**Background**

A university robotics group teaches with soft robots and needs a soft pneumatic three-finger gripper for bench exercises. Students program it to hold fragile things and to screw a light bulb in and out, with their own hands close by. The first units are wanted for the coming term, then 10 a year for partner laboratories.

**Goals**

- Run a loose A19 bulb (60 mm across, E26 thread) in until it lights, and out again, turning it at least 30° a stroke.
- Carry 0.05 kg, and take round objects 40 to 80 mm across.
- Bend a free finger at 150°/s.
- Let students watch from above how the object is held.
- Let a user change a damaged finger without tools or glue.
- Stop squeezing when power is cut.

**Constraints**

- It mounts on a height-adjustable camera stand, screwed to the bench. The stand has an upright face 16 mm wide with a 1/4-20 UNC socket (ISO 1222), 12.5 mm deep and 26 mm above the face's lower edge.
- The hand's axis stands at least 120 mm in front of that face, to clear the lamp box. The bulb rises 25 mm as it is unscrewed.
- Everything hung on the stand weighs 350 g at most. With its load, the hand droops no more than 1 mm from the face.
- Air comes from an existing three-channel controller, up to 200 kPa. It ends each fill at a set pressure or time, and vents without power. Its ports are Luer locks (ISO 80369-7), one male and two female.
- Nothing electric on the hand.
- A small prototype workshop builds each unit by hand. It cannot order steel moulds or other production tooling.

---

**Turning a bulb without a wrist**

The payload is easy: 0.05 kg is 0.49 N. Shared by three tips at a friction of 0.8, that is 0.49 / (3 × 0.8) = 0.20 N of grip each, or 0.33 N if the friction is only 0.5. The turning sets the layout.

One way is a plain gripping hand on a rotary wrist. That needs a motor on the hand, which is barred, or an air motor and a rotating union for the lines. The other way is to let each finger bend sideways as well as inward, so that the tips carry the bulb round, let go and swing back. I take this one. A finger that bends in any direction needs three chambers. Four would be easier to command, but there are only three channels.

So each finger has chamber A on its outer side and B and C facing the work. A bends it inward, B or C bends it sideways, and B and C together open it. Like chambers of the three fingers share one channel. The price is that the fingers always move alike and cannot settle round an object that stands off centre.

The finger axes lie 41.3 mm from the hand's axis. The two inner lobes then leave a 60.2 mm circle between the vented fingers, so a 60 mm bulb is just cleared at rest. The free length is 92 mm. Where the palm's screws stand, the unscrewed bulb needs 21 mm for the upper part of its globe, 25 mm of rise, and 12.5 mm for the screw ends under the palm: 58.5 mm, against 91 mm down to the bulb's widest ring. A 50 mm finger would drive the bulb into the screws. Length also buys travel: an even arc of 35° moves a 92 mm finger's tip 27 mm sideways.

**Three bores in soft rubber**

The finger is one casting of platinum silicone, 20 Shore A. A harder grade hardly bends at these pressures and a softer one balloons. All three bores are 6.35 mm, which leaves a 3.3 mm wall in the two 13 mm inner lobes. The lobes stand round a solid 13 mm core that resists stretching, so a chamber that swells and lengthens bends the finger away from itself.

A plain round finger over the same bores would be 39 mm thick: (1195 − 95) mm² × 102 mm × 1.08 g/cm³ = 121 g, or 364 g for three. That breaks the 350 g limit before there is a palm. Leaving out the rubber between the lobes about halves it. Fibre winding would restrain the swelling, but takes more handwork on 60 fingers a year, six to a hand, than the slip-on sleeves that I call for below.

The outer lobe has a belly, its crest going from 21 mm off the finger's axis at the root to 25.5 mm, and the tip slants by 9°. A straight bore would lie 3 mm off the belly's centre and thin the wall beside the neck, so bore A steps out by 1.5 mm on the way down. The thicker lobe needs more pressure: I set line A to 130 kPa, 145 at peak, and B and C to 100 and 105. Before the lobe swells, hoop stress in the thinnest, 3.3 mm wall is about 0.145 × 3.18 / 3.33 = 0.14 MPa. It climbs as the lobe grows; I estimate the stretch at full stroke at under a third of the 620% at break, still to be tested.

There is no motor, reducer or bearing; rubber and air do it all. I estimate 0.95 N of grip at a held tip at 130 kPa, which on a 79 mm lever is 0.075 N m where the payload needs 0.016. Sideways I estimate 0.7 N at 100 kPa, 0.042 N m on 60 mm. A single inner chamber also pushes the finger partly outward, so twisting takes from the grip: about 0.8 N should remain.

The fingers are cast cold in a resin-printed mould, clear so that bubbles show. Bare print resin can stop platinum silicone from curing, so the mould must be fully post-cured and lacquered, and a sample cast first. Two cheeks part along the belly's crest, a third piece fits between the inner lobes, and steel rods leave the bores. The stepped rod comes out because the rubber gives.

**Holding a finger without glue**

Bonding the fingers into the palm would be simplest, but then a torn one scraps the palm. Instead the root's lobes and core are squeezed 0.3 mm by its seat, and a collar 0.8 mm proud springs out above the plate. The collar carries the finger and levels the tip. To change one, the user pulls three tubes off their barbs, pinches the collar and draws the finger down. The new one goes up wet with soapy water; alcohol would craze the palm.

Each bore's mouth is a socket 7.8 mm wide and 6 mm deep, filled by a plug of silicone adhesive round the tube. At the 165 kPa leak test the plug is pushed by 47.8 mm² × 0.165 = 7.9 N on 147 mm² of bond, 0.05 MPa. That test is done with the mould shut round the finger, because bare inner lobes would swell without limit.

**Out over the lamp box**

Palm, beam, rib and end plate are laser-cut from one 6 mm sheet of clear cast acrylic, with the round screw holes drilled. Aluminium would be stiffer, but would hide the bulb under the palm.

The beam puts the hand's axis 139 mm from the stand's face. Hand and payload weigh 2.6 N. A bare 32 × 6 mm strip (I = 576 mm⁴, E = 3 GPa) would droop 2.6 × 139³ / (3 × 3000 × 576) = 1.3 mm, over the limit. A 13 mm rib underneath makes a T of about 6700 mm⁴, and the droop falls below 0.2 mm.

The moment at the face is 0.40 N m with the beam's own weight. The mounting screw pulls and the rib's end pushes on the face 24.5 mm lower, so each takes 16 N. At 1 N m the screw clamps with about 1 / (0.2 × 0.00635) = 790 N. Tabs locate rib and end plate while the cement cures, with their ends flush so that all bear on the stand.

Two M3 × 25 screws hold the palm under the beam. They are longer than their 15.4 mm stack and point down.

**Air, and the speed it allows**

Nine silicone tubes, 3.2 mm outside and 1.6 inside, arch from the roots to three barbed crosses, one for each channel. A link tube, a coupling and a supply tube follow. The supply tubes are wrapped together and tied to the stand's head, so that a tug stops there, and end in Luer locks. Red, the only female one, is the grip line. White and blue fit each other's ports; only colour guards against a swapped twist.

These small tubes cost speed. Forty degrees at 150°/s takes 0.27 s, in which line A must pass about 50 cm³. Through a 1.1 mm barb that is some 200 m/s. Wider tubes would help, but nine of them would crowd the palm and tug at soft roots. I keep the small ones there.

**Putting it together**

Cement the beam parts and screw them to the stand, then the palm under the beam. Seal and leak-test each finger on the bench, feed its tubes up through the seat and work the root in after them. Connect the lines, tie them, and record angle against pressure for each channel.

**What it meets and what it doesn't**

The model below still lacks four changes I call for here; the sleeves, the second palm plate with its fingers, the wider air lines and the moved crosses must be in before it is released.

- **Bulb in and out:** to be tested. I estimate 0.05 N m at the start of a stroke (3 × 0.6 N × 30 mm), falling well below that as the fingers swing. It will not free a bulb that someone has tightened. Once lit, the model's 60 W lamp can burn a hand; the buyer has to be asked whether a cooler LED bulb will do.
- **30° a stroke:** missed at the top. I estimate 40° with the bulb seated. With it 25 mm up, the fingers touch it 66 mm down instead of 91, and sideways travel falls to (66/91)², about half. Raising the stand restores it, but only partway through a run: 25 mm higher, the seated bulb's widest ring would lie 116 mm down, past the 92 mm finger. Whether users may reset the stand in each run is a question for the buyer, and stays open.
- **0.05 kg:** to be tested; on the bulb's palm plate the estimated grip on a 60 mm object is nearly three times the need at a friction of 0.5. A 40 mm one takes 10 of the 15 mm that a free tip moves at 130 kPa, which leaves 0.95 × 5 / 15 = 0.3 N. That is slightly less than the need, as it is for an object just over 60 mm on the second plate, so for both line A is set higher.
- **40 to 80 mm:** to be tested. An 18° opening gives 89 mm before the filled lobes swell into it. Closing, neighbouring lobes meet at about 23 mm.
- **150°/s:** missed; I expect about 77°/s of grip and 120°/s of twist. The three shared lines, from Luer lock to cross, must be wider; their bore has to be worked out and a fill timed, and they will be stiffer.
- **Seen from above:** missed in part; the object shows through the clear sheet, but tubes and connectors cross the view. The crosses must move back over the beam and their tubes round the palm's edge, which may cost some speed. The nine longer runs have still to be laid out for each palm plate, clear of one another and with no bend that kinks.
- **Finger change:** to be tested; no tools or glue, but the push needed is only estimated, at 16 N a lobe.
- **Letting go:** to be tested. Bare fingers only just clear the bulb, so each must stand further out by its sleeve's thickness. On the bulb's palm plate an 80 mm object pushes each vented finger out by 10 mm and is squeezed with about 3 × 0.55 × 48000 × 10 / 91³ = 1 N, as hard as in use. So a second palm plate comes in the box, for objects over 60 mm. Its finger axes lie 52 mm from the hand's axis, and its corners reach 10.7 mm further out with them. There the bare vented lobes leave 2 × (√(45.5² + 11.26²) − 6.5) = 80.7 mm, and the sleeve's thickness is added as on the bulb's plate. The first fingers' tubes would not reach the crosses from there, so it has three fingers of its own, with tubes 11 mm longer. Used for the bulb too, it would take 10 of the 15 mm that a free tip moves at 130 kPa, and about two-thirds of the grip. An object just over 60 mm loses as much and is left with about 0.3 N; if it is smooth it needs 0.33, and line A is set nearer 145 kPa.
- **Stand fit:** met; the screw enters 11.45 mm of the 12.5.
- **Reach:** met, 139 mm.
- **350 g:** to be weighed; I estimate 265 g (475 g with the 210 g stand). The rubber may add 20 g, which leaves 65 g for the sleeves and the wider air lines, or 57 g with the second palm plate, which with its longer tubes is some 8 g heavier.
- **Droop:** met, under 0.2 mm, leaving out the stand's own give.
- **Air:** met, 145 kPa of 200, through matching Luer locks.
- **Nothing electric on the hand:** met.
- **No production tooling:** met; the mould is printed, the plates are laser-cut and the rest is bought or laid on by hand.
- **Coming term, then 10 a year:** not shown; the four changes, their tests and the hours for six fingers a hand have to be planned first.

The weakest spot is control near full stroke. There the pressure levels off while a lobe swells on, so the fill's volume sets the last degrees, and each hand needs its own settings. Set too long a fill and a lobe can burst, beside students' hands and a glass bulb. Each finger needs a fabric sleeve, faced with rubber where it grips, that pulls taut just past the full stroke of two lobes together and holds 200 kPa. A lobe filled alone swells further before it is caught, so the fit has to be tested both ways, and the sleeve may cost grip and room round the bulb.

design.py (build123d, millimetres) builds the pieces and their assembly, and ends with product, the parts list, where each made piece names the folder of its shop programs. Its other words: bodies: what moves as one, the first standing still; joins: how the copies of a body hold; joints: a tree, each at 0 in the pose drawn; order: each copy with the way it comes from, and how far; show: about six seconds of the product at work; stands: false if it is held, hung or bolted down; mounted: what a wall, door or bench holds; comes_out: pulls right out; prop: only held or worked on; flexes: a piece that bends as the hinge; in_place: wound, tied or threaded where it sits; limbs: a latch, tab or flap that bends as part of its piece; carries: the load of its use; yearly: how many are made in a year; spec: the ratings, loads, sizes and flows of such a product; drives: what moves each axis; tools: tool points with their payload.

FILE: design.py
"""Soft pneumatic three-finger gripper, bench build, closed on a light bulb."""
import math

from build123d import *


# Heights above the floor
BOX_TOP = 30
BULB_Z = 87  # centre of the globe
PALM_Z = 178  # underside of the palm
SHEET = 6  # palm, beam, rib and end plate are cut from one cast acrylic sheet
BEAM_Z = PALM_Z + SHEET
BEAM_TOP = BEAM_Z + SHEET

# Finger: +X points away from the palm's axis, z = 0 is the palm's underside
# The rubber is a platinum silicone of 20 Shore A, cast cold: 0.34 MPa at 100% stretch (E 0.55 MPa), 620% at break.
# A harder one hardly bends and a softer one balloons
RUBBER, SHORE_A, RUBBER_DENSITY = "Dragon Skin 20, platinum cure", 20, 1.08
FINGERS = {"left": 210, "right": 330, "rear": 90}
FINGER_CIRCLE_R = 41.3
LOBES = {"A": 0, "B": 120, "C": 240}  # A is the outer chamber, B and C face the work
LOBE_D = 13
LOBE_CIRCLE_R = 13
CORE_D = 13
NECK_R = 1
FINGER_L = 92  # free length, at the core
TIP_SLANT = 9  # the outer lobe ends lowest
TIP_EDGE_R = 0.6
# The outer lobe bellies away from the core: its diameter, and its crest's distance from the finger's axis, at even steps
# down from the palm. The swell that air and use give it is cast in
BELLY_PITCH, BELLY_D = 12, 16
BELLY = [(14.5, 21), *[(BELLY_D, crest) for crest in (23, 23.5, 24, 25, 25.5, 25)], (15.5, 23), (12.5, 19.5)]
BORE_DEPTH = 87  # of all three chambers, below the palm
BORE_D = 6.35  # of all three chambers
WALL = (LOBE_D - BORE_D) / 2  # round chambers B and C, and the least round A
OUTER_BORE_R = BELLY[0][1] - WALL - BORE_D / 2  # chamber A from the finger's axis, at the root
JOGGLE, JOGGLE_FROM, JOGGLE_TO = 1.5, 32, 56  # between these depths it steps out with the belly, clear of the lobe's neck
BORE_END_R = 2
COLLAR, COLLAR_H = 0.8, 4  # round the root; it springs out over the palm, which levels the tips, and carries the finger
COLLAR_LEAD = 1  # its top is bevelled, and goes up through the seat first
SEAT_GRIP = 0.3  # all round the root, which its seat squeezes
ROOT_Z = SHEET + COLLAR_H
SOCKET_D, SOCKET_L, SOCKET_LEAD = 7.8, 6, 0.5  # the mouth of each bore, which the seal's plug fills
# The finger bends in an even arc; its joints swing it about one line for the grip and one for the twist
GRIP_DEPTH, TWIST_DEPTH = 12, 31

# Root seal, all of adhesive paste. A plug of it is cured round each tube first, in a waxed 7.3 hole through a stack of offcuts,
# so that it centres the tube and shuts the bore. Wetted with more paste the three are pushed in flush, and the root is buttered over
SEAL_SKIN, SEAL_INSET = 2, 0.8  # over the whole root, from lobe to lobe
LUMP_R = (6.5, 7, 6.5, 7.5, 6.5, 7, 7, 6.5, 7.5, 6.5)  # a steep-sided lump on each lobe, dressed by hand: its radius at even steps round the tube
LUMP_H, LUMP_EDGE_R = 4.2, 1.3
DAB_SHARE, DAB_TURN, DAB_H = 0.7, 50, 2.3  # a smaller dab on top of it
SEAL_H = LUMP_H + DAB_H

# Palm plate
PALM_RIM = 4  # round each lobe
PALM_PAD_R = 12  # round each finger's core
PALM_WEB = 30  # from the axis to the edge between two fingers
PALM_BLEND_R = 3

# Beam: +X runs from the palm's axis to the stand
BEAM_ANGLE = 36
BEAM_SHIFT = -3  # centres the beam in the gap between the right and the rear finger
BEAM_START, BEAM_END = -25, 139
BEAM_W = 32
CORNER_R = 1.5
SCREW_CIRCLE_R, SCREW_ANGLE = 23, 71  # two screws, opposite each other about the palm's axis
EAR_R = 5  # the beam widens round the rear screw
SCREW_HOLE_D = 3.4  # clearance for M3
RIB_START = 33
RIB_H = 13
RIB_NOSE_R = 12
TAB_L = 12  # tabs set rib and end plate on the beam while the cement cures
TAB_SPOTS = (55, 110)
TAB_PLAY = 0.3  # between two cut edges
SHEET_PLAY = 0.5  # across the sheet, whose thickness varies by 8%
END_W, END_H = 25, 14
CAMERA_D, CAMERA_PITCH = 6.35, 1.27  # 1/4-20 UNC socket of the stand, ISO 1222
CAMERA_HOLE_D = 6.8
CAMERA_Z = BEAM_TOP + END_H / 2
BEAD_R, BEAD_WAIST_R, BEAD_DABS = 5, 2.5, 5  # the glue along the rib lies in a row of dabs
BEAD_START, BEAD_END = 38, 128

# M3 x 25 pan head screw ISO 7045, nut ISO 4032, washer ISO 7089
SCREW_D, SCREW_L, HEAD_D, HEAD_H = 3, 25, 5.6, 2.4
NUT_AF, NUT_H = 5.5, 2.4
WASHER_D, WASHER_BORE, WASHER_T = 7, 3.2, 0.5
# 1/4-20 x 3/4 inch button head screw ASME B18.3 on a washer ISO 7089 M6. Its head faces the hand, where a key has room;
# 1 N m keeps the acrylic under 11 MPa
MOUNT_L, MOUNT_HEAD_D, MOUNT_HEAD_H, MOUNT_KEY, MOUNT_KEY_DEPTH = 19.05, 11.1, 3.35, 3.97, 2.2
MOUNT_WASHER_D, MOUNT_WASHER_BORE, MOUNT_WASHER_T = 12, 6.4, 1.6

# Air lines: 1/8 x 1/16 inch silicone tube on 1/16 inch barbs
TUBE_D, TUBE_BORE = 3.2, 1.6
TUBE_DEPTH = 20  # in the finger: its mouth lies well beyond the adhesive
BARB_L, BARB_D, BARB_BORE = 5.5, 2.1, 1.1
HUB = 7  # the cross's body
CROSS_ARM = 4.5  # from its centre to the root of a barb
FLANGE_D, FLANGE_T = 14, 4
MARKER_D, MARKER_L = 4.4, 14
LUER_D, LUER_L, LUER_TAPER = 4, 7.5, 0.06  # Luer lock, ISO 80369-7: the male cone
LUER_RING_D, LUER_THREAD_D, LUER_RING_L = 10, 8, 5.4  # the lock ring round it
LUER_MOUTH_D, LUER_HUB_D, LUER_LUG_D, LUER_LUG_L = 4.3, 6.7, 7.8, 1.5  # the female cone and its two lugs
LUER_GRIP_L, LUER_FLUTES = 5, 12
WRAP_D, WRAP_L = 10, 54
WRAP_AT, WRAP_HEADING = (87, 78, 212), 45
WRAP_RISE = 3
BUNDLE_R = 1.9  # the three tubes' centres in the wrap
# Behind the stand the bundle turns down, is tied to the head through its window, and runs out on the bench
TIE_W, TIE_T, TIE_HEAD, TIE_GRIP = 2.5, 1, 4.5, 0.2
TIE_WRAP_L = 14  # tape under the tie, so that it grips the tubes without shutting them
TIE_X, TIE_TURN = 172, 45  # along the beam; the way that the lines leave, from the beam's
BOW_R, SPLAY_R = 14, 2.4  # the bundle's bend, and its tubes' centres between the two wraps
DROP_L, FAN_L, PLUG_PITCH = 100, 70, 16
# Each line: its cross (place, heading, dip, roll) and the length of the link tube behind it
CROSSES = {"A": ((9, 5, 205), 48, -5, -2), "B": ((3, 0, 212), 56, -16, 21), "C": ((13, 6, 222), 45, -13, 12)}
LINK_L = {"A": 34, "B": 26, "C": 18}
PORTS = {"left": 180, "right": 270, "rear": 90}  # the cross's outlet for each finger
# Points that each chamber tube passes on its arch from the root to the cross
ARCHES = {
    ("A", "left"): [(-45, -27, 203), (-21, -21, 205)],
    ("B", "left"): [(-20, -25, 205)],
    ("C", "left"): [(-31, -9, 207), (-7, -9, 218)],
    ("A", "right"): [(46, -27, 202), (36, -17, 208)],
    ("B", "right"): [(34, -10, 210), (27, -12, 217)],
    ("C", "right"): [(25, -23, 213), (24, -9, 224)],
    ("A", "rear"): [(-6, 36, 210), (-3, 16, 206)],
    ("B", "rear"): [(-11, 30, 204)],
    ("C", "rear"): [(5, 30, 211)],
}
# Each supply tube: points of its arch over the beam, its seat in the bundle, and its plug's place in the row
SUPPLY_ARCHES = {"A": [(66, 59, 212)], "B": [(44, 54, 232), (65, 69, 219)], "C": [(50, 49, 228), (74, 70, 210)]}
BUNDLE_SEATS = {"A": 120, "B": 0, "C": 240}
PLUG_ROW = {"A": -1, "B": 1, "C": 0}
MARKER_AT = {"A": 25, "B": 22, "C": 28}  # along the supply tube

# Camera stand, one bought unit, in the beam's frame. Its height and tilt are locked as set, and have no joints
STAND_X = 159
LEG_ANGLE = -105  # puts the column's thumb screw at the back, clear of the air lines
HEAD_X = 163
FOOT_D, FOOT_T, FOOT_HOLE_D, FOOT_HOLE_R = 56, 5, 5.5, 21
LEG_D, COLLAR_D, COLUMN_D, STUD_D, STAND_WALL = 25, 28, 20, 11, 2
COLLAR_Z, COLLAR_TOP, COLUMN_Z, COLUMN_TOP = 72, 101, 60, 140
LOCK_Z, LOCK_D, LOCK_PITCH, LOCK_L, LOCK_KNOB_D, LOCK_KNOB_T = 87, 4, 0.7, 8, 12, 5  # locks the column from behind
STUD_PRESS, STUD_TOP, STUD_GROOVE_Z, STUD_GROOVE = 0.05, 163, 158, 1
HEAD_Z, HEAD_L, HEAD_W, FORK_Z, FORK_GAP = 145, 22, 16, 180, 8
PIVOT_Z, PIVOT_D, PIVOT_CAP_D, PIVOT_CAP_T = 194, 8, 22, 2
WINDOW_Z, WINDOW_L, WINDOW_H = 157, 15, 14
PLATFORM_W, PLATFORM_Z, PLATFORM_TOP = 16, 171, 205  # the rib's end bears on its lower edge, and its back on the head
LUG_R = 8
CAMERA_DEPTH = 12.5  # of the platform's thread

# The work: an A19 bulb with an E26 cap, its holder and the box under it, without their wiring
GLOBE_D, BULB_NECK_D, GLASS = 60, 33, 0.8
E26_D, E26_PITCH = 26.2, 3.63
CAP_Z, CAP_TOP = 13, 38
HOLDER_D, HOLDER_BODY_D, HOLDER_Z, HOLDER_TOP = 40, 36, 6, 40
BOX_L, BOX_W, BOX_SHIFT, BOX_WALL = 148, 100, (31, -8), 4

# Ratings
# A chamber works by swelling: as its lobe widens it lengthens, against the core and the other two lobes.
# Chamber B or C bends a free finger about 6 degrees at 0.08 MPa, 18 at 0.1 and 30 at 0.105. There the pressure levels off, and the
# fill's volume sets the rest of the stroke. At its end the chamber has seven times its volume, and the rubber under a third
# of its breaking stretch. B and C together open the finger 18 degrees at 0.1, and 20 just above.
# The outer lobe is thicker, so its line is set higher: chamber A bends the finger about 19 degrees at 0.13 MPa and 40 at 0.145.
PRESSURE, PEAK_PRESSURE = 0.1, 0.105  # MPa on lines B and C; beyond the peak a free lobe swells on by itself
GRIP_PRESSURE, GRIP_PEAK_PRESSURE = 0.13, 0.145  # on line A
PROOF_PRESSURE = 0.165  # leak test of each sealed finger, with its mould shut round it
GRIP_FORCE = {GRIP_PRESSURE: 0.95, GRIP_PEAK_PRESSURE: 1.2}  # N at the least, at a tip that is held still, from chamber A
TWIST_FORCE = {PRESSURE: 0.7, PEAK_PRESSURE: 0.9}  # the same from B or C
GRIP_RANGE, TWIST_RANGE = [-20, 40], [-35, 35]  # at the tip; positive grip is inward
BEND_SPEED = 150
PAYLOAD_KG = 0.05

MIN_Z = (Align.CENTER, Align.CENTER, Align.MIN)
MAX_Z = (Align.CENTER, Align.CENTER, Align.MAX)
TIP_PLANE = Plane(Pos(0, 0, -FINGER_L) * Rot(0, TIP_SLANT, 0))
BEAM_FRAME = Rot(0, 0, BEAM_ANGLE) * Pos(0, BEAM_SHIFT)
PALM_HOLES = [place.position for place in PolarLocations(SCREW_CIRCLE_R, 2, SCREW_ANGLE)]
BEAM_HOLES = [(BEAM_FRAME.inverse() * Pos(at)).position for at in PALM_HOLES]
WRAP_FRAME = Pos(WRAP_AT) * Rot(0, 0, WRAP_HEADING) * Rot(0, -WRAP_RISE, 0)
TIE_Y = (HEAD_W + WRAP_D) / 2
DROP_FRAME = BEAM_FRAME * Pos(TIE_X, TIE_Y) * Rot(0, 0, TIE_TURN)  # on the bench, under the tie
BOW_FRAME = WRAP_FRAME * Pos(WRAP_L, 0, -BOW_R) * Rot(0, 90 + WRAP_RISE, 0) * Pos(0, 0, BOW_R)  # where the bundle points down
TIE_WRAP_FRAME = Pos(DROP_FRAME.position) * Pos(0, 0, WINDOW_Z + TIE_WRAP_L / 2) * Rot(0, 0, WRAP_HEADING) * Rot(0, 90, 0)


def spot(frame, x=0, y=0, z=0):
    return (frame * Pos(x, y, z)).position


def way(frame, x=0, y=0, z=0):
    return spot(frame, x, y, z) - frame.position


def finger_frame(finger):
    return Rot(0, 0, FINGERS[finger]) * Pos(FINGER_CIRCLE_R, 0, PALM_Z)


def mouth_frame(line):
    """The mouth of a chamber, on top of the finger's collar."""
    return Rot(0, 0, LOBES[line]) * Pos(OUTER_BORE_R if line == "A" else LOBE_CIRCLE_R, 0, ROOT_Z)


def root_frame(line, finger):
    return finger_frame(finger) * mouth_frame(line)


def cross_frame(line):
    at, heading, dip, roll = CROSSES[line]
    return Pos(at) * Rot(0, 0, heading) * Rot(0, dip, 0) * Rot(-roll, 0, 0)


def coupling_frame(line):
    return cross_frame(line) * Pos(CROSS_ARM + LINK_L[line] + FLANGE_T / 2)


def plug_frame(line):
    return DROP_FRAME * Pos(FAN_L, PLUG_ROW[line] * PLUG_PITCH, LUER_RING_D / 2)


def lobe_circles(outer=BELLY[0]):
    """Each lobe's direction, its centre's distance from the finger's axis, and its radius."""
    d, crest = outer
    return [(angle, crest - d / 2, d / 2) if line == "A" else (angle, LOBE_CIRCLE_R, LOBE_D / 2) for line, angle in LOBES.items()]


def finger_section(over=0, outer=BELLY[0]):
    """Three lobes on a round core, with a fillet on each side of each neck; over: how much larger all round."""
    core = CORE_D / 2 + over
    with BuildSketch() as section:
        with BuildLine():
            feet = []
            for angle, reach, radius in lobe_circles(outer):
                frame, lobe = Rot(0, 0, angle), radius + over
                neck = NECK_R + max(reach - lobe - core, 0)  # a lobe that stands off the core has a wider fillet
                x = (reach**2 + (core + neck) ** 2 - (lobe + neck) ** 2) / (2 * reach)
                centre = spot(frame, reach)
                fillets = [spot(frame, x, side * math.sqrt((core + neck) ** 2 - x**2)) for side in (-1, 1)]
                on_core = [f.normalized() * core for f in fillets]
                on_lobe = [centre + (f - centre).normalized() * lobe for f in fillets]
                RadiusArc(on_core[0], on_lobe[0], neck)
                ThreePointArc(on_lobe[0], spot(frame, reach + lobe), on_lobe[1])
                RadiusArc(on_lobe[1], on_core[1], neck)
                feet += on_core
            for start, end in zip(feet[1::2], feet[2::2] + feet[:1]):
                RadiusArc(start, end, -core)
        make_face()
    return section.sketch


def finger_body():
    """The casting without its chambers: the free length, the root in its seat, and the collar."""
    sections = [Pos(0, 0, -k * BELLY_PITCH) * finger_section(outer=row) for k, row in enumerate(BELLY)]
    collar, top = Pos(0, 0, ROOT_Z - COLLAR_LEAD) * finger_section(COLLAR), Pos(0, 0, ROOT_Z) * finger_section()
    with BuildPart() as body:
        loft(sections)
        split(bisect_by=TIP_PLANE)
        fillet(body.faces().sort_by(Axis.Z)[0].edges(), TIP_EDGE_R)
        extrude(sections[0], SHEET, (0, 0, 1))
        extrude(collar, COLLAR_H - COLLAR_LEAD, (0, 0, -1))
        loft([collar, top])
    return body.part


def bore_socket():
    """The mouth of a bore, with its lead-in; the seal's plug takes this shape."""
    with BuildPart() as mouth:
        Cylinder(SOCKET_D / 2, SOCKET_L, align=MAX_Z)
        Cone(SOCKET_D / 2, SOCKET_D / 2 + SOCKET_LEAD, SOCKET_LEAD, align=MAX_Z)
    return mouth.part


def bore_path(line):
    """A chamber's centre line, from its mouth to its blind end: joggled in A, straight in B and C."""
    mouth = mouth_frame(line)
    with BuildLine() as path:
        if line == "A":
            upper = Line(spot(mouth), (OUTER_BORE_R, 0, -JOGGLE_FROM))
            step = Spline(upper @ 1, (OUTER_BORE_R + JOGGLE, 0, -JOGGLE_TO), tangents=(upper % 1, upper % 1))
            Line(step @ 1, (OUTER_BORE_R + JOGGLE, 0, -BORE_DEPTH))
        else:
            Line(spot(mouth), spot(mouth, z=-ROOT_Z - BORE_DEPTH))
    return path.wire()


def chamber(line):
    """The room that a core rod leaves: a blind bore under its socket."""
    plug, path = mouth_frame(line) * bore_socket(), bore_path(line)
    with BuildPart() as bore:
        with BuildSketch(mouth_frame(line)):
            Circle(BORE_D / 2)
        sweep(path=path)
        fillet(bore.edges().group_by(Axis.Z)[0], BORE_END_R)
        add(plug)
    return bore.part


def make_finger():
    body, chambers = finger_body(), [chamber(line) for line in LOBES]
    with BuildPart() as finger:
        add(body)
        add(chambers, mode=Mode.SUBTRACT)
    return finger.part


def palm_outline():
    """A triangular web, and at each corner a pad with a ring round every lobe."""
    seat = finger_section(-SEAT_GRIP)
    with BuildSketch() as outline:
        RegularPolygon(PALM_WEB, 3, major_radius=False, rotation=FINGERS["rear"])
        Circle(FINGER_CIRCLE_R, mode=Mode.INTERSECT)
        with PolarLocations(FINGER_CIRCLE_R, 3, FINGERS["rear"]):
            Circle(PALM_PAD_R)
            with Locations(*[Rot(0, 0, angle) * Pos(reach) * Rot(0, 0, 180) for angle, reach, _ in lobe_circles()]):
                Circle(LOBE_D / 2 + PALM_RIM)
        fillet(outline.vertices(), PALM_BLEND_R)
        with PolarLocations(FINGER_CIRCLE_R, 3, FINGERS["rear"]):
            add(seat, mode=Mode.SUBTRACT)
    return outline.sketch


def make_palm_plate():
    with BuildPart() as palm:
        extrude(palm_outline(), SHEET)
        with Locations(*PALM_HOLES):
            Hole(SCREW_HOLE_D / 2)
    return palm.part


def beam_outline():
    with BuildSketch() as outline:
        with Locations(((BEAM_START + BEAM_END) / 2, 0)):
            Rectangle(BEAM_END - BEAM_START, BEAM_W)
        with Locations(Pos(BEAM_HOLES[0]) * Rot(0, 0, -90)):
            Circle(EAR_R)
        fillet(outline.vertices(), CORNER_R)
        with Locations(*[(x, 0) for x in TAB_SPOTS]):
            Rectangle(TAB_L + TAB_PLAY, SHEET + SHEET_PLAY, mode=Mode.SUBTRACT)
        with Locations((BEAM_END, 0)):
            Rectangle(2 * (SHEET + SHEET_PLAY), TAB_L + TAB_PLAY, mode=Mode.SUBTRACT)
    return outline.sketch


def make_beam():
    with BuildPart() as beam:
        extrude(beam_outline(), SHEET)
        with Locations(*BEAM_HOLES):
            Hole(SCREW_HOLE_D / 2)
    return beam.part


def rib_outline():
    """y = 0 is the edge that lies under the beam."""
    with BuildSketch() as outline:
        with Locations((RIB_START, 0)):
            Rectangle(BEAM_END - RIB_START, RIB_H, align=(Align.MIN, Align.MAX))
        fillet(outline.vertices().group_by(Axis.Y)[0].sort_by(Axis.X)[0], RIB_NOSE_R)
        fillet(outline.vertices().group_by(Axis.Y)[0].sort_by(Axis.X)[-1], CORNER_R)
        with Locations(*[(x, 0) for x in TAB_SPOTS]):
            Rectangle(TAB_L, SHEET - SHEET_PLAY, align=(Align.CENTER, Align.MIN))
    return outline.sketch


def make_beam_rib():
    with BuildPart() as rib:
        extrude(rib_outline(), SHEET)
    return rib.part


def end_plate_outline():
    """y = 0 is the edge that stands on the beam."""
    with BuildSketch() as outline:
        Rectangle(END_W, END_H, align=(Align.CENTER, Align.MIN))
        fillet(outline.vertices().group_by(Axis.Y)[-1], CORNER_R)
        Rectangle(TAB_L, SHEET - SHEET_PLAY, align=(Align.CENTER, Align.MAX))
    return outline.sketch


def make_end_plate():
    with BuildPart() as plate:
        extrude(end_plate_outline(), SHEET)
        with Locations((0, END_H / 2)):
            Hole(CAMERA_HOLE_D / 2)
    return plate.part


def make_glue_bead():
    half, steps = (BEAD_END - BEAD_START) / 2, 2 * BEAD_DABS
    with BuildPart() as bead:
        with BuildSketch(Plane.XZ):
            with BuildLine():
                crest = Spline([(half * (2 * k / steps - 1), -BEAD_R if k % 2 else -BEAD_WAIST_R) for k in range(steps + 1)])
                Polyline(crest @ 1, (half, 0), (-half, 0), crest @ 0)
            make_face()
        revolve(axis=Axis.X, revolution_arc=90)
    return bead.part


def seal_lump():
    """The two dabs of adhesive that stand on a lobe."""
    with BuildPart() as lump:
        for share, turn, z, height in ((1, 0, 0, LUMP_H), (DAB_SHARE, DAB_TURN, LUMP_H, DAB_H)):
            with BuildSketch(Plane.XY.offset(z)):
                with BuildLine():
                    Spline([spot(Rot(0, 0, turn + k * 360 / len(LUMP_R)), share * r) for k, r in enumerate(LUMP_R)], periodic=True)
                make_face()
            extrude(amount=height)
            fillet(lump.edges().group_by(Axis.Z)[-1], LUMP_EDGE_R)
    return lump.part


def make_root_seal():
    """The cured adhesive on one finger's root, in the finger's frame."""
    skin, lump = Pos(0, 0, ROOT_Z) * finger_section(-SEAL_INSET), seal_lump()
    plugs = [mouth_frame(line) * bore_socket() for line in LOBES]
    with BuildPart() as seal:
        extrude(skin, SEAL_SKIN, (0, 0, 1))
        add(plugs)
        with Locations(*[mouth_frame(line) for line in LOBES]):
            add(lump)
            Hole(TUBE_D / 2)
    return seal.part


def make_screw():
    with BuildPart() as screw:
        Cylinder(HEAD_D / 2, HEAD_H, align=MIN_Z)
        fillet(screw.edges().sort_by(Axis.Z)[-1], HEAD_H / 2)
        Cylinder(SCREW_D / 2, SCREW_L, align=MAX_Z)
        chamfer(screw.edges().sort_by(Axis.Z)[0], 0.35)
        with BuildSketch(Plane.XY.offset(HEAD_H)):  # cross recess
            Rectangle(SCREW_D, 0.7)
            Rectangle(0.7, SCREW_D)
        extrude(amount=-1.5, mode=Mode.SUBTRACT)
    return screw.part


def make_nut():
    with BuildPart() as nut:
        with BuildSketch():
            RegularPolygon(NUT_AF / 2, 6, major_radius=False)
            Circle(SCREW_D / 2, mode=Mode.SUBTRACT)
        extrude(amount=NUT_H)
    return nut.part


def make_washer(outside, bore, thickness):
    with BuildPart() as washer:
        Cylinder(outside / 2, thickness, align=MIN_Z)
        Hole(bore / 2)
    return washer.part


def make_mounting_screw():
    with BuildPart() as screw:
        Cylinder(MOUNT_HEAD_D / 2, MOUNT_HEAD_H, align=MIN_Z)
        fillet(screw.edges().sort_by(Axis.Z)[-1], 0.85 * MOUNT_HEAD_H)
        Cylinder(CAMERA_D / 2, MOUNT_L, align=MAX_Z)
        chamfer(screw.edges().sort_by(Axis.Z)[0], 0.6)
        with BuildSketch(Plane.XY.offset(MOUNT_HEAD_H)):
            RegularPolygon(MOUNT_KEY / 2, 6, major_radius=False)
        extrude(amount=-MOUNT_KEY_DEPTH, mode=Mode.SUBTRACT)
    return screw.part


def barb():
    """A 1/16 inch barb along +X from its root."""
    with BuildPart() as tail:
        with BuildSketch():
            Polygon((0, 0), (BARB_L, 0), (BARB_L, TUBE_BORE / 2), (BARB_L / 2, BARB_D / 2), (BARB_L / 2, TUBE_BORE / 2 + 0.1), (0, TUBE_BORE / 2 + 0.1), align=None)
        revolve(axis=Axis.X)
    return tail.part


def make_cross():
    with BuildPart() as cross:
        Box(HUB, HUB, HUB)
        fillet(cross.edges(), 1)
        with PolarLocations(0, 2, 0, 180):
            Cylinder(MARKER_D / 2, 2 * CROSS_ARM, rotation=(0, 90, 0))
        with PolarLocations(CROSS_ARM, 4):
            add(barb())
        with PolarLocations(0, 2, 0, 180):
            Cylinder(BARB_BORE / 2, 2 * (CROSS_ARM + BARB_L), rotation=(0, 90, 0), mode=Mode.SUBTRACT)
    return cross.part


def make_coupling():
    with BuildPart() as coupling:
        Cylinder(FLANGE_D / 2, FLANGE_T, rotation=(0, 90, 0))
        chamfer(coupling.edges().filter_by(GeomType.CIRCLE), 1)
        with PolarLocations(FLANGE_T / 2, 2):
            add(barb())
        Cylinder(BARB_BORE / 2, FLANGE_T + 2 * BARB_L, rotation=(0, 90, 0), mode=Mode.SUBTRACT)
    return coupling.part


def luer_grip(length):
    """The fluted body of a Luer fitting along +X, with its barb behind."""
    with BuildPart() as grip:
        with BuildSketch(Plane.YZ):
            Circle(LUER_RING_D / 2)
            with PolarLocations(LUER_RING_D / 2, LUER_FLUTES, 180 / LUER_FLUTES):
                Circle(0.4, mode=Mode.SUBTRACT)
        extrude(amount=length)
        add(barb(), rotation=(0, 0, 180))
    return grip.part


def make_luer_plug():
    with BuildPart() as plug:
        add(luer_grip(LUER_GRIP_L + LUER_RING_L))
        with Locations(Plane.YZ.offset(LUER_GRIP_L)):
            Cylinder(LUER_THREAD_D / 2, LUER_RING_L, align=MIN_Z, mode=Mode.SUBTRACT)
            Cone((LUER_D + LUER_TAPER * LUER_L) / 2, LUER_D / 2, LUER_L, align=MIN_Z)
            Hole(BARB_BORE / 2)
    return plug.part


def make_luer_socket():
    with BuildPart() as socket:
        add(luer_grip(LUER_GRIP_L))
        with BuildSketch(Plane.YZ.offset(LUER_GRIP_L + LUER_L)):
            Circle(LUER_LUG_D / 2)
            Rectangle(LUER_LUG_D, LUER_LUG_D / 2, mode=Mode.INTERSECT)
        extrude(amount=-LUER_LUG_L)
        with Locations(Plane.YZ.offset(LUER_GRIP_L)):
            Cylinder(LUER_HUB_D / 2, LUER_L, align=MIN_Z)
            Cone((LUER_MOUTH_D - LUER_TAPER * LUER_L) / 2, LUER_MOUTH_D / 2, LUER_L, align=MIN_Z, mode=Mode.SUBTRACT)
            Hole(BARB_BORE / 2)
    return socket.part


def chamber_path(line, finger):
    """Straight through the seal, an arch, and straight over the barb."""
    root, port = root_frame(line, finger), cross_frame(line) * Rot(0, 0, PORTS[finger])
    with BuildLine() as path:
        rise = Line(spot(root, z=-TUBE_DEPTH), spot(root, z=SEAL_H))
        end = Line(spot(port, CROSS_ARM + BARB_L), spot(port, CROSS_ARM))
        Spline(rise @ 1, *ARCHES[line, finger], end @ 0, tangents=(rise % 1, end % 0), tangent_scalars=(1, 1))
    return path.wire()


def supply_path(line):
    """From the coupling through the wrap, down past the tie, and out on the bench to the plug."""
    seat, bowed, tied = (frame * Rot(BUNDLE_SEATS[line], 0, 0) * Pos(0, BUNDLE_R) for frame in (WRAP_FRAME, BOW_FRAME, TIE_WRAP_FRAME))
    splay = (spot(bowed, y=SPLAY_R - BUNDLE_R) + spot(tied, y=SPLAY_R - BUNDLE_R)) / 2
    with BuildLine() as path:
        start = Line(spot(coupling_frame(line), FLANGE_T / 2), spot(coupling_frame(line), FLANGE_T / 2 + BARB_L))
        bundle = Line(spot(seat), spot(seat, WRAP_L))
        drop = Line(spot(tied), spot(tied, DROP_L))
        end = Line(spot(plug_frame(line), -BARB_L), spot(plug_frame(line)))
        Spline(start @ 1, *SUPPLY_ARCHES[line], bundle @ 0, tangents=(start % 1, bundle % 0), tangent_scalars=(1, 1))
        bow = TangentArc(bundle @ 1, spot(bowed), tangent=bundle % 1)
        Spline(bow @ 1, splay, drop @ 0, tangents=(bow % 1, drop % 0))
        Spline(drop @ 1, end @ 0, tangents=(drop % 1, end % 0), tangent_scalars=(1.2, 1.2))
    return path.wire()


def hose(path, outside=TUBE_D, inside=TUBE_BORE):
    with BuildPart() as tube:
        with BuildSketch(Plane(path @ 0, z_dir=path % 0)):
            Circle(outside / 2)
            Circle(inside / 2, mode=Mode.SUBTRACT)
        sweep(path=path)
    return tube.part


def make_chamber_tube(line, finger):
    return hose(chamber_path(line, finger))


def make_link_tube(line):
    return hose(Edge.make_line((0, 0, 0), (LINK_L[line], 0, 0)))


def make_supply_tube(line):
    return hose(supply_path(line))


def make_link_marker():
    return hose(Edge.make_line((0, 0, 0), (-MARKER_L, 0, 0)), MARKER_D, TUBE_D)


def make_supply_marker(line):
    run = supply_path(line).order_edges()[1]
    return hose(run.trim(MARKER_AT[line] / run.length, (MARKER_AT[line] + MARKER_L) / run.length), MARKER_D, TUBE_D)


def make_bundle_wrap(length):
    with BuildPart() as wrap:
        with BuildSketch(Plane.YZ):
            Circle(WRAP_D / 2)
            with BuildSketch(mode=Mode.SUBTRACT):  # the first turn lies tight on the three tubes
                RegularPolygon(BUNDLE_R, 3)
                offset(amount=TUBE_D / 2)
        extrude(amount=length)
    return wrap.part


def make_cable_tie():
    """Round the taped tubes, at the origin, and the back wall of the head's window."""
    wall = (HEAD_L - WINDOW_L) / 2
    with BuildPart() as tie:
        with BuildSketch() as loop:
            Circle(WRAP_D / 2 - TIE_GRIP)
            with Locations((HEAD_X + (HEAD_L - wall) / 2 - TIE_X, -TIE_Y)):
                Rectangle(wall, HEAD_W)
            make_hull()
            inside = loop.sketch
            offset(amount=TIE_T)
            with Locations((WRAP_D / 2, -WRAP_D / 2)):
                Rectangle(TIE_HEAD, TIE_HEAD)
            add(inside, mode=Mode.SUBTRACT)
        extrude(amount=TIE_W / 2, both=True)
    return tie.part


def make_stand_leg():
    with BuildPart() as leg:
        Cylinder(FOOT_D / 2, FOOT_T, align=MIN_Z)
        with PolarLocations(FOOT_HOLE_R, 3):
            Hole(FOOT_HOLE_D / 2)
        Cylinder(LEG_D / 2, COLLAR_Z, align=MIN_Z)
        with Locations((0, 0, COLLAR_Z)):
            Cylinder(COLLAR_D / 2, COLLAR_TOP - COLLAR_Z, align=MIN_Z)
        chamfer(leg.edges().filter_by(GeomType.CIRCLE).filter_by(lambda e: abs(e.radius - COLLAR_D / 2) < 0.01), 1)
        with Locations((0, 0, FOOT_T)):
            Cylinder(COLUMN_D / 2, COLLAR_TOP, align=MIN_Z, mode=Mode.SUBTRACT)
        with Locations(Plane.ZX * Pos(LOCK_Z, 0)):
            Cylinder(LOCK_D / 2, COLLAR_D, align=MIN_Z, mode=Mode.SUBTRACT)
    return leg.part


def make_column_thumb_screw():
    """Its tip, at the origin, bears on the column."""
    with BuildPart() as screw:
        Cylinder(LOCK_D / 2, LOCK_L, align=MIN_Z)
        with Locations((0, 0, LOCK_L)):
            Cylinder(LOCK_KNOB_D / 2, LOCK_KNOB_T, align=MIN_Z)
        fillet(screw.edges().sort_by(Axis.Z)[-1], 1)
    return screw.part


def make_stand_column():
    with BuildPart() as column:
        with Locations((0, 0, COLUMN_Z)):
            Cylinder(COLUMN_D / 2, COLUMN_TOP - COLUMN_Z, align=MIN_Z)
            Cylinder(COLUMN_D / 2 - STAND_WALL, COLUMN_TOP - COLUMN_Z, align=MIN_Z, mode=Mode.SUBTRACT)
    return column.part


def make_stand_stud():
    """Plugs the column and carries the head."""
    with BuildPart() as stud:
        with Locations((0, 0, COLUMN_TOP)):
            Cylinder((STUD_D + STUD_PRESS) / 2, STUD_TOP - COLUMN_TOP, align=MIN_Z)
            fillet(stud.edges().sort_by(Axis.Z)[-1], 2)
            Cylinder(COLUMN_D / 2, 1, align=MIN_Z)
            Cylinder((COLUMN_D + STUD_PRESS) / 2 - STAND_WALL, STUD_D, align=MAX_Z)
        with BuildSketch(Plane.XY.offset(STUD_GROOVE_Z)):
            Circle(STUD_D)
            Circle(STUD_D / 2 - STUD_GROOVE, mode=Mode.SUBTRACT)
        extrude(amount=STUD_GROOVE, mode=Mode.SUBTRACT)
    return stud.part


def make_stand_head():
    with BuildPart() as head:
        with BuildSketch(Plane.XZ):
            with Locations((0, HEAD_Z)):
                Rectangle(HEAD_L, PIVOT_Z - HEAD_Z, align=(Align.CENTER, Align.MIN))
            with Locations((0, PIVOT_Z)):
                Circle(HEAD_L / 2)
            with Locations((0, WINDOW_Z)):
                RectangleRounded(WINDOW_L, WINDOW_H, 5, mode=Mode.SUBTRACT)
        extrude(amount=HEAD_W / 2, both=True)
        fillet(head.faces().filter_by(Plane.XZ).edges().filter_by(lambda e: abs(e.center().X) > WINDOW_L / 2 + 1 or e.center().Z > PIVOT_Z), 1.5)
        with Locations((0, 0, FORK_Z)):
            Box(HEAD_L, FORK_GAP, 2 * HEAD_L, align=MIN_Z, mode=Mode.SUBTRACT)
        with Locations((STAND_X - HEAD_X, 0, STUD_TOP)):
            Cylinder(STUD_D / 2, 2 * WINDOW_H, align=MAX_Z, mode=Mode.SUBTRACT)
        with Locations(Plane.XZ * Pos(0, PIVOT_Z)):
            Hole(PIVOT_D / 2)
    return head.part


def make_stand_pivot():
    with BuildPart() as pivot:
        Cylinder(PIVOT_CAP_D / 2, HEAD_W + 2 * PIVOT_CAP_T)
        Cylinder(PIVOT_CAP_D / 2, HEAD_W, mode=Mode.SUBTRACT)
        fillet(pivot.edges().filter_by(GeomType.CIRCLE).filter_by(lambda e: abs(e.center().Z) > HEAD_W / 2 + 1), 1)
        Cylinder(PIVOT_D / 2, HEAD_W + 2 * PIVOT_CAP_T + 1)
    return pivot.part


def make_stand_platform():
    face = BEAM_END - HEAD_X
    with BuildPart() as platform:
        with Locations((face, 0, PLATFORM_Z)):
            Box(-face - HEAD_L / 2, PLATFORM_W, PLATFORM_TOP - PLATFORM_Z, align=(Align.MIN, Align.CENTER, Align.MIN))
        with BuildSketch(Plane.XZ), Locations((0, PIVOT_Z)):
            Rectangle(-face, 2 * LUG_R, align=(Align.MAX, Align.CENTER))
            Circle(LUG_R)
            Circle(PIVOT_D / 2, mode=Mode.SUBTRACT)
        extrude(amount=FORK_GAP / 2, both=True)
        with Locations(Plane.YZ.offset(face) * Pos(0, CAMERA_Z)):
            Cylinder(CAMERA_D / 2, CAMERA_DEPTH, align=MIN_Z, mode=Mode.SUBTRACT)
    return platform.part


def bulb_glass(under):
    """The pear's half outline, from the cap up: shoulder, neck, flank and globe."""
    r, neck = GLOBE_D / 2 - under, BULB_NECK_D / 2 - under
    flank = math.radians(32)
    with BuildSketch(Plane.XZ) as half:
        with BuildLine():
            shoulder = Polyline((0, CAP_TOP + under), (E26_D / 2 - under, CAP_TOP + under), (neck, HOLDER_TOP + 1 + under), (neck, HOLDER_TOP + 6))
            side = Spline(shoulder @ 1, (r * math.cos(flank), BULB_Z - r * math.sin(flank)), tangents=((0, 1), (math.sin(flank), math.cos(flank))))
            globe = ThreePointArc(side @ 1, (r, BULB_Z), (0, BULB_Z + r))
            Line(globe @ 1, shoulder @ 0)
        make_face()
    return half.sketch


def make_bulb():
    with BuildPart() as bulb:
        revolve(bulb_glass(0), Axis.Z)
        revolve(bulb_glass(GLASS), Axis.Z, mode=Mode.SUBTRACT)
    return bulb.part


def make_bulb_cap():
    with BuildPart() as cap:
        with Locations((0, 0, CAP_Z)):
            Cylinder(E26_D / 2, CAP_TOP - CAP_Z, align=MIN_Z)
        chamfer(cap.edges().sort_by(Axis.Z)[0], 6)
    return cap.part


def make_lamp_holder():
    with BuildPart() as holder:
        with Locations((0, 0, BOX_TOP)):
            Cylinder(HOLDER_D / 2, HOLDER_TOP - BOX_TOP, align=MIN_Z)
            fillet(holder.edges().sort_by(Axis.Z)[-1], 1)
            Cylinder(HOLDER_BODY_D / 2, BOX_TOP - HOLDER_Z, align=MAX_Z)
        with Locations((0, 0, HOLDER_TOP)):
            CounterBoreHole(E26_D / 2, BULB_NECK_D / 2 + 0.5, 4, HOLDER_TOP - CAP_Z + 1)
    return holder.part


def make_lamp_box():
    with BuildPart() as box:
        with Locations(BOX_SHIFT):
            Box(BOX_L, BOX_W, BOX_TOP, align=MIN_Z)
            fillet(box.edges().group_by(Axis.Z)[-1] + box.edges().filter_by(Axis.Z), 2)
            Box(BOX_L - 2 * BOX_WALL, BOX_W - 2 * BOX_WALL, BOX_TOP - BOX_WALL, align=MIN_Z, mode=Mode.SUBTRACT)
        Hole(HOLDER_BODY_D / 2)
    return box.part

if __name__ == "__main__":
    finger, seal, bead, cross, coupling, plug = make_finger(), make_root_seal(), make_glue_bead(), make_cross(), make_coupling(), make_luer_plug()
    screw, nut, washer, marker = make_screw(), make_nut(), make_washer(WASHER_D, WASHER_BORE, WASHER_T), make_link_marker()
    stand, head = BEAM_FRAME * Pos(STAND_X), BEAM_FRAME * Pos(HEAD_X)
    leg = stand * Rot(0, 0, LEG_ANGLE)
    mount = BEAM_FRAME * Pos(BEAM_END - SHEET, 0, CAMERA_Z) * Rot(0, -90, 0)
    assembly = Compound(children=[
        Pos(0, 0, PALM_Z) * make_palm_plate(),  # Palm plate-1
        *[finger_frame(name) * finger for name in FINGERS],  # Finger
        *[finger_frame(name) * seal for name in FINGERS],  # Root seal
        BEAM_FRAME * Pos(0, 0, BEAM_Z) * make_beam(),  # Beam-1
        BEAM_FRAME * Pos(0, SHEET / 2, BEAM_Z) * Rot(90, 0, 0) * make_beam_rib(),  # Beam rib-1
        BEAM_FRAME * Pos(BEAM_END - SHEET, 0, BEAM_TOP) * Plane.YZ.location * make_end_plate(),  # End plate-1
        mount * make_washer(MOUNT_WASHER_D, MOUNT_WASHER_BORE, MOUNT_WASHER_T),  # Mounting washer-1
        mount * Pos(0, 0, MOUNT_WASHER_T) * make_mounting_screw(),  # Mounting screw-1
        *[BEAM_FRAME * Pos((BEAD_START + BEAD_END) / 2, 0, BEAM_Z) * Rot(0, 0, side) * Pos(0, SHEET / 2) * bead for side in (0, 180)],  # Glue bead
        *[Pos(x, y, BEAM_TOP + WASHER_T) * screw for x, y, _ in PALM_HOLES],  # Screw
        *[Pos(x, y, z) * washer for z in (BEAM_TOP, PALM_Z - WASHER_T) for x, y, _ in PALM_HOLES],  # Washer
        *[Pos(x, y, PALM_Z - WASHER_T - NUT_H) * nut for x, y, _ in PALM_HOLES],  # Nut
        make_chamber_tube("A", "left"),  # Tube A left-1
        make_chamber_tube("B", "left"),  # Tube B left-1
        make_chamber_tube("C", "left"),  # Tube C left-1
        make_chamber_tube("A", "right"),  # Tube A right-1
        make_chamber_tube("B", "right"),  # Tube B right-1
        make_chamber_tube("C", "right"),  # Tube C right-1
        make_chamber_tube("A", "rear"),  # Tube A rear-1
        make_chamber_tube("B", "rear"),  # Tube B rear-1
        make_chamber_tube("C", "rear"),  # Tube C rear-1
        *[cross_frame(line) * cross for line in LOBES],  # Cross connector
        cross_frame("A") * Pos(CROSS_ARM) * make_link_tube("A"),  # Link tube A-1
        cross_frame("B") * Pos(CROSS_ARM) * make_link_tube("B"),  # Link tube B-1
        cross_frame("C") * Pos(CROSS_ARM) * make_link_tube("C"),  # Link tube C-1
        coupling_frame("A") * Pos(-FLANGE_T) * marker,  # Link marker A-1
        coupling_frame("B") * Pos(-FLANGE_T) * marker,  # Link marker B-1
        coupling_frame("C") * Pos(-FLANGE_T) * marker,  # Link marker C-1
        *[coupling_frame(line) * coupling for line in LOBES],  # Coupling
        make_supply_tube("A"),  # Supply tube A-1
        make_supply_tube("B"),  # Supply tube B-1
        make_supply_tube("C"),  # Supply tube C-1
        make_supply_marker("A"),  # Supply marker A-1
        make_supply_marker("B"),  # Supply marker B-1
        make_supply_marker("C"),  # Supply marker C-1
        WRAP_FRAME * make_bundle_wrap(WRAP_L),  # Bundle wrap-1
        TIE_WRAP_FRAME * make_bundle_wrap(TIE_WRAP_L),  # Tie wrap-1
        BEAM_FRAME * Pos(TIE_X, TIE_Y, WINDOW_Z) * make_cable_tie(),  # Cable tie-1
        plug_frame("A") * make_luer_socket(),  # Luer lock A-1
        plug_frame("B") * plug,  # Luer lock B-1
        plug_frame("C") * plug,  # Luer lock C-1
        leg * make_stand_leg(),  # Stand leg-1
        stand * make_stand_column(),  # Stand column-1
        leg * Pos(0, COLUMN_D / 2, LOCK_Z) * Rot(-90, 0, 0) * make_column_thumb_screw(),  # Column thumb screw-1
        stand * make_stand_stud(),  # Stand stud-1
        head * make_stand_head(),  # Stand head-1
        head * Pos(0, 0, PIVOT_Z) * Rot(90, 0, 0) * make_stand_pivot(),  # Stand pivot-1
        head * make_stand_platform(),  # Stand platform-1
        make_lamp_box(),  # Lamp box-1
        make_lamp_holder(),  # Lamp holder-1
        make_bulb(),  # Bulb-1
        make_bulb_cap(),  # Bulb cap-1
    ])

STAND = "bench camera stand with tilt head, 1/4-20 socket"
BULB = "lamp bulb A19 E26, frosted, 60 W"
LAMP_BOX = "lamp test box with E26 holder"
CLEAR_TUBE = {"material": "silicone", "finish": "#e4e4ec rubber", "tube": TUBE_D}
COLOURS = {"A": "#c8282d", "B": "#f6f2ee", "C": "#2a3596"}
CHAMBERS = [(line, name) for name in FINGERS for line in LOBES]
FINGER = {name: f"Finger-{n}" for n, name in enumerate(FINGERS, 1)}
SEAL = {name: f"Root seal-{n}" for n, name in enumerate(FINGERS, 1)}
LINE = {line: n for n, line in enumerate(LOBES, 1)}
LUERS = {"A": "female Luer lock to 1/16 inch barb, nylon, red", "B": "male Luer lock to 1/16 inch barb, nylon, white", "C": "male Luer lock to 1/16 inch barb, nylon, blue"}
BEARING_DEPTH = PALM_Z - BULB_Z  # where a finger bears on the work
FINGER_REACH = 2 * LOBE_CIRCLE_R + LOBE_D  # a box this far round its axis holds the whole section
TUBE_RISE = 50  # a sealed finger starts this far under its place, its tubes clear of the palm
ALONG_BEAM = way(BEAM_FRAME, 1)


def tube_name(length):
    return f"silicone tube 3.2 x 1.6, {length:.0f} long"


def air_drive(joint, by, force, depth):
    """Rated by the force at the tip, and the lever from the bend at that depth to the work."""
    rated, peak = (round(force[pressure] * (BEARING_DEPTH - depth) / 1000, 3) for pressure in sorted(force))
    return {"joint": joint, "by": by, "rated": rated, "peak": peak, "speed": BEND_SPEED}


def hand(grip, twist, bulb, seconds):
    """All three fingers alike, as their shared lines move them."""
    move = {f"finger {name} {axis}": angle for name in FINGERS for axis, angle in (("grip", grip), ("twist", twist))}
    return {"move": {**move, "bulb": bulb}, "seconds": seconds}


product = {
    "name": "Soft pneumatic three-finger gripper",
    "yearly": 10,
    "pieces": {
        "Finger": {"folder": "finger", "material": "silicone", "grade": RUBBER, "shore_a": SHORE_A, "finish": "#efe5c8 rubber"},
        "Palm plate": {"folder": "palm_plate", "material": "acrylic", "finish": "clear"},
        "Beam": {"folder": "beam", "material": "acrylic", "finish": "clear"},
        "Beam rib": {"folder": "beam_rib", "material": "acrylic", "finish": "clear"},
        "End plate": {"folder": "end_plate", "material": "acrylic", "finish": "clear"},
        "Mounting screw": {"bought": "button head hex socket screw 1/4-20 x 3/4 inch", "material": "stainless steel 304", "finish": "stainless steel",
                           "threads": [{"male": True, "d": CAMERA_D, "pitch": CAMERA_PITCH, "from": [0, 0, 0], "to": [0, 0, -MOUNT_L]}]},
        "Mounting washer": {"bought": "ISO7089 M6"},
        "Root seal": {"bought": "one-part silicone adhesive, non-sag paste, white, cured in place", "material": "silicone adhesive", "finish": "#fbf6f2 rubber", "grams": 3.4},
        "Glue bead": {"bought": "hot-melt glue (EVA resin), clear", "material": "resin", "finish": "#f7f3f1 plastic", "grams": 1.1},
        "Screw": {"bought": "ISO7045 M3x25"},
        "Washer": {"bought": "ISO7089 M3"},
        "Nut": {"bought": "ISO4032 M3"},
        **{f"Tube {line} {name}": {"bought": tube_name(chamber_path(line, name).length), **CLEAR_TUBE} for line, name in CHAMBERS},
        **{f"Link tube {line}": {"bought": tube_name(LINK_L[line]), **CLEAR_TUBE} for line in LOBES},
        **{f"Supply tube {line}": {"bought": tube_name(supply_path(line).length), **CLEAR_TUBE} for line in LOBES},
        **{f"{kind} marker {line}": {"bought": f"rubber marker sleeve 3 x 14, {kind.lower()} tube {line}", "material": "silicone", "finish": f"{colour} rubber"} for kind in ("Link", "Supply") for line, colour in COLOURS.items()},
        "Cross connector": {"bought": "barbed cross connector for 1/16 inch tube, nylon", "material": "PA6", "finish": "#f3ece2 plastic"},
        "Coupling": {"bought": "barbed inline coupling with grip flange for 1/16 inch tube, nylon", "material": "PA6", "finish": "#f3e6e0 plastic"},
        **{f"Luer lock {line}": {"bought": name, "material": "PA6", "finish": f"{COLOURS[line]} plastic"} for line, name in LUERS.items()},
        **{f"{kind} wrap": {"bought": f"adhesive silicone tape, white, wound {length} wide", "material": "silicone", "finish": "#fbf6f2 rubber"} for kind, length in (("Bundle", WRAP_L), ("Tie", TIE_WRAP_L))},
        "Cable tie": {"bought": "black nylon cable tie, 2.5 wide, tail cut off", "material": "PA6", "finish": "black plastic"},
        "Stand leg": {"bought": STAND, "material": "aluminium 6061-T6", "finish": "black paint",
                      "threads": [{"male": False, "d": LOCK_D, "pitch": LOCK_PITCH, "from": [0, COLUMN_D / 2, LOCK_Z], "to": [0, COLLAR_D / 2, LOCK_Z]}]},
        "Column thumb screw": {"bought": STAND, "material": "steel C45", "finish": "blackened steel",
                               "threads": [{"male": True, "d": LOCK_D, "pitch": LOCK_PITCH, "from": [0, 0, 0], "to": [0, 0, LOCK_L]}]},
        "Stand column": {"bought": STAND, "material": "aluminium 6061-T6", "finish": "black paint"},
        "Stand stud": {"bought": STAND, "material": "steel C45", "finish": "zinc steel"},
        "Stand head": {"bought": STAND, "material": "PA6-GF30", "finish": "#2e2d30 plastic"},
        "Stand pivot": {"bought": STAND, "material": "PA6-GF30", "finish": "#39383b plastic"},
        "Stand platform": {"bought": STAND, "material": "aluminium 6061-T6", "finish": "#2e2d30 paint",
                           "threads": [{"male": False, "d": CAMERA_D, "pitch": CAMERA_PITCH, "from": [BEAM_END - HEAD_X, 0, CAMERA_Z], "to": [BEAM_END - HEAD_X + CAMERA_DEPTH, 0, CAMERA_Z]}]},
        "Lamp box": {"bought": LAMP_BOX, "material": "ABS", "finish": "black plastic", "prop": True},
        "Lamp holder": {"bought": LAMP_BOX, "material": "porcelain", "finish": "#d8d2c8 plastic", "prop": True, "grams": 50,
                        "threads": [{"male": False, "d": E26_D, "pitch": E26_PITCH, "from": [0, 0, CAP_Z], "to": [0, 0, HOLDER_TOP - 4]}]},
        "Bulb": {"bought": BULB, "material": "glass", "finish": "#bdb7b8 plastic", "prop": True, "grams": 25},
        "Bulb cap": {"bought": BULB, "material": "aluminium 5052-H32", "finish": "aluminium", "prop": True, "grams": 5,
                     "threads": [{"male": True, "d": E26_D, "pitch": E26_PITCH, "from": [0, 0, CAP_Z + 6], "to": [0, 0, CAP_TOP]}]},
    },
    "bodies": {"frame": ["Palm plate-1"], **{f"finger {name}": [copy] for name, copy in FINGER.items()}, "bulb": ["Bulb-1", "Bulb cap-1"]},
    "joins": [
        *[[copy, "Palm plate-1", "press"] for copy in FINGER.values()],
        # Nothing is glued to the palm: with its three tubes off their barbs, a finger is pinched at its collar and pulled down and out
        *[[SEAL[name], other, "glue"] for name, copy in FINGER.items() for other in (copy, *[f"Tube {line} {name}-1" for line in LOBES])],
        # Two-part acrylic cement on the annealed pieces, their ends flush against a flat block so that all three bear on the platform
        ["Beam rib-1", "Beam-1", "glue"], ["End plate-1", "Beam-1", "glue"],
        *[[f"Glue bead-{n}", other, "glue"] for n in (1, 2) for other in ("Beam-1", "Beam rib-1")],
        *[[f"Tube {line} {name}-1", f"Cross connector-{LINE[line]}", "press"] for line, name in CHAMBERS],
        *[[f"{tube} tube {line}-1", fitting, "press"] for line, n in LINE.items()
          for tube, fitting in (("Link", f"Cross connector-{n}"), ("Link", f"Coupling-{n}"), ("Supply", f"Coupling-{n}"), ("Supply", f"Luer lock {line}-1"))],
        *[[f"{kind} marker {line}-1", f"{kind} tube {line}-1", "press"] for kind in ("Link", "Supply") for line in LOBES],
        *[["Stand stud-1", other, "press"] for other in ("Stand column-1", "Stand head-1")],
        *[[wrap, f"Supply tube {line}-1", "glue"] for wrap in ("Bundle wrap-1", "Tie wrap-1") for line in LOBES],
        *[["Cable tie-1", other, "tie"] for other in ("Tie wrap-1", "Stand head-1")],  # takes the lines' weight and any tug
    ],
    # Each finger is one casting that bends both ways, with no pin or socket. Grip: in and out, as a flexing hinge under the palm.
    # Twist: along the finger circle, as a limb of the same casting. Both ranges are the tip's tilt on a free finger.
    # The few millimetres that it lengthens with all three chambers filled, and the little that it winds under load, have no joint
    "joints": [
        *[{"name": f"finger {name} grip", "type": "hinge", "on": "frame", "moves": f"finger {name}", "flexes": copy,
           "at": spot(finger_frame(name), z=-GRIP_DEPTH), "axis": way(finger_frame(name), y=1), "range": GRIP_RANGE} for name, copy in FINGER.items()],
        {"name": "bulb", "type": "screw", "on": "frame", "moves": "bulb", "at": [0, 0, BOX_TOP], "axis": [0, 0, 1], "pitch": E26_PITCH, "range": [0, 7 * 360], "comes_out": True},
    ],
    "limbs": [
        {"name": f"finger {name} twist", "of": copy,
         "box": [[-FINGER_REACH, -FINGER_REACH, -FINGER_L - FINGER_REACH], [FINGER_REACH, FINGER_REACH, -TWIST_DEPTH]],
         "at": spot(finger_frame(name), z=-TWIST_DEPTH), "axis": way(finger_frame(name), 1), "range": TWIST_RANGE} for name, copy in FINGER.items()
    ],
    # Supply: three air lines, 0 to 1.45 bar on A and 0 to 1.05 on B and C, from the fluidic control board (pump, a fill and a vent valve and a
    # pressure sensor a line), which stands apart and is left out. It ends each fill at the set pressure, the line's highest for a full stroke,
    # or after the time for 55 cm3 on line A and 45 on B or C, whichever comes first. It has a relief valve, and vents without power.
    # Nothing electric rides on the hand.
    # Each line: Luer lock of its colour, supply tube, coupling, link tube, cross, three chamber tubes.
    # A (red, the only female) fills the outer chambers and grips; B (white) and C (blue) twist one way and the other, and together they open the hand.
    # Twisting takes from the grip: with A at 1.3 bar and B at 1, each tip presses with 0.8 N and pushes sideways with 0.6.
    # At a friction of 0.8 that is 0.055 N m on the bulb, and half as much 20 degrees into the stroke:
    # enough to run a bulb in until it lights, and out again, but not to free one that a person has tightened.
    # The actuator is the finger itself: what lies above each bend is its fixed part. The six drives share the three lines,
    # so the fingers move alike; each is rated with the other at rest
    "drives": [drive for name, copy in FINGER.items() for drive in (
        air_drive(f"finger {name} grip", [SEAL[name], copy], GRIP_FORCE, GRIP_DEPTH),
        air_drive(f"finger {name} twist", [copy, f"finger {name} twist"], TWIST_FORCE, TWIST_DEPTH))],
    "tools": [{"on": "Finger-1", "at": spot(finger_frame("left"), z=-FINGER_L), "payload_kg": PAYLOAD_KG}],  # all three tips share the load
    "order": [
        {"put": ["Lamp box-1", "Lamp holder-1"]},
        {"put": ["Bulb-1", "Bulb cap-1"], "from": [0, 0, 1], "travel": 35},
        {"group": "gripper", "steps": [
            {"put": ["Stand leg-1", "Stand column-1", "Column thumb screw-1", "Stand stud-1", "Stand head-1", "Stand pivot-1", "Stand platform-1"]},
            {"group": "beam", "steps": [
                {"put": ["Beam-1"]},
                {"put": ["Beam rib-1"], "from": [0, 0, -1], "travel": 15},
                {"put": ["End plate-1"], "from": [0, 0, 1], "travel": 15},
                {"put": ["Glue bead-1", "Glue bead-2"], "in_place": "poured"}]},
            {"put": ["@beam"], "from": -ALONG_BEAM, "travel": 10},
            {"put": ["Mounting washer-1"], "from": -ALONG_BEAM, "travel": 10},
            {"put": ["Mounting screw-1"], "from": -ALONG_BEAM, "travel": 25},
            {"put": ["Palm plate-1"], "from": [0, 0, -1], "travel": 25},
            {"put": ["Washer-1", "Washer-2"], "from": [0, 0, 1], "travel": 10},
            {"put": ["Screw-1", "Screw-2"], "from": [0, 0, 1], "travel": 30},
            {"put": ["Washer-3", "Washer-4"], "from": [0, 0, -1], "travel": 20},
            {"put": ["Nut-1", "Nut-2"], "from": [0, 0, -1], "travel": 20},
            # Each finger is sealed and leak-tested on the bench, where its mould shuts round it. Then its loose tubes are fed up through
            # the seat, and the root is worked after them lobe by lobe, wet with soapy water (alcohol crazes the palm), and rinsed
            *[step for name, copy in FINGER.items() for step in (
                {"group": f"sealed finger {name}", "steps": [
                    {"put": [copy]},
                    {"put": [f"Tube {line} {name}-1" for line in LOBES], "from": [0, 0, 1], "travel": TUBE_DEPTH + 2},
                    {"put": [SEAL[name]], "in_place": "poured"}]},
                {"put": [f"@sealed finger {name}"], "from": [0, 0, -1], "travel": TUBE_RISE})],
            *[{"put": [f"Cross connector-{n}"], "from": way(cross_frame(line), 1), "travel": 15} for line, n in LINE.items()],
            *[step for line, n in LINE.items() for step in (
                {"put": [f"Link tube {line}-1"], "from": way(cross_frame(line), 1), "travel": 10},
                {"put": [f"Link marker {line}-1"], "from": way(cross_frame(line), 1), "travel": 20},
                {"put": [f"Coupling-{n}"], "from": way(cross_frame(line), 1), "travel": 10})],
            *[{"put": [f"Supply tube {line}-1"], "in_place": "threaded"} for line in LOBES],
            {"put": [f"Supply marker {line}-1" for line in LOBES], "in_place": "threaded"},
            {"put": ["Bundle wrap-1", "Tie wrap-1"], "in_place": "wound"},
            {"put": [f"Luer lock {line}-1" for line in LOBES], "from": way(DROP_FRAME, 1), "travel": 10},
            {"put": ["Cable tie-1"], "in_place": "tied"},
        ]},
        {"put": ["@gripper"], "from": [0, 0, 1], "travel": 60},
    ],
    "show": [
        hand(-8, 0, 0, 0.5), hand(-8, -14, 0, 0.5), hand(0, -14, 0, 0.5), hand(0, 14, 40, 1),
        hand(-8, 14, 40, 0.4), hand(-8, -20, 40, 0.7), hand(0, -20, 40, 0.4), hand(0, 20, 100, 1.2),
        hand(-20, 0, 100, 0.7), hand(0, 0, 100, 0.6),
    ],
    "carries": [{"on": list(FINGER.values()), "newtons": round(PAYLOAD_KG * 9.81, 1)}],
    "stands": False,
    "mounted": ["Stand leg-1", "Lamp box-1"],
    "spec": {
        "grams": 475,
        "loads": [{"in": copy, "bar": PROOF_PRESSURE * 10} for copy in FINGER.values()],
        "flows": [{"of": "air", "bar": (GRIP_PEAK_PRESSURE if line == "A" else PEAK_PRESSURE) * 10, "bore": 1, "in": spot(plug_frame(line), LUER_GRIP_L + LUER_L - 1),
                   "out": spot(root_frame(line, name), z=BORE_END_R - ROOT_Z - BORE_DEPTH)} for line, name in CHAMBERS],
    },
}
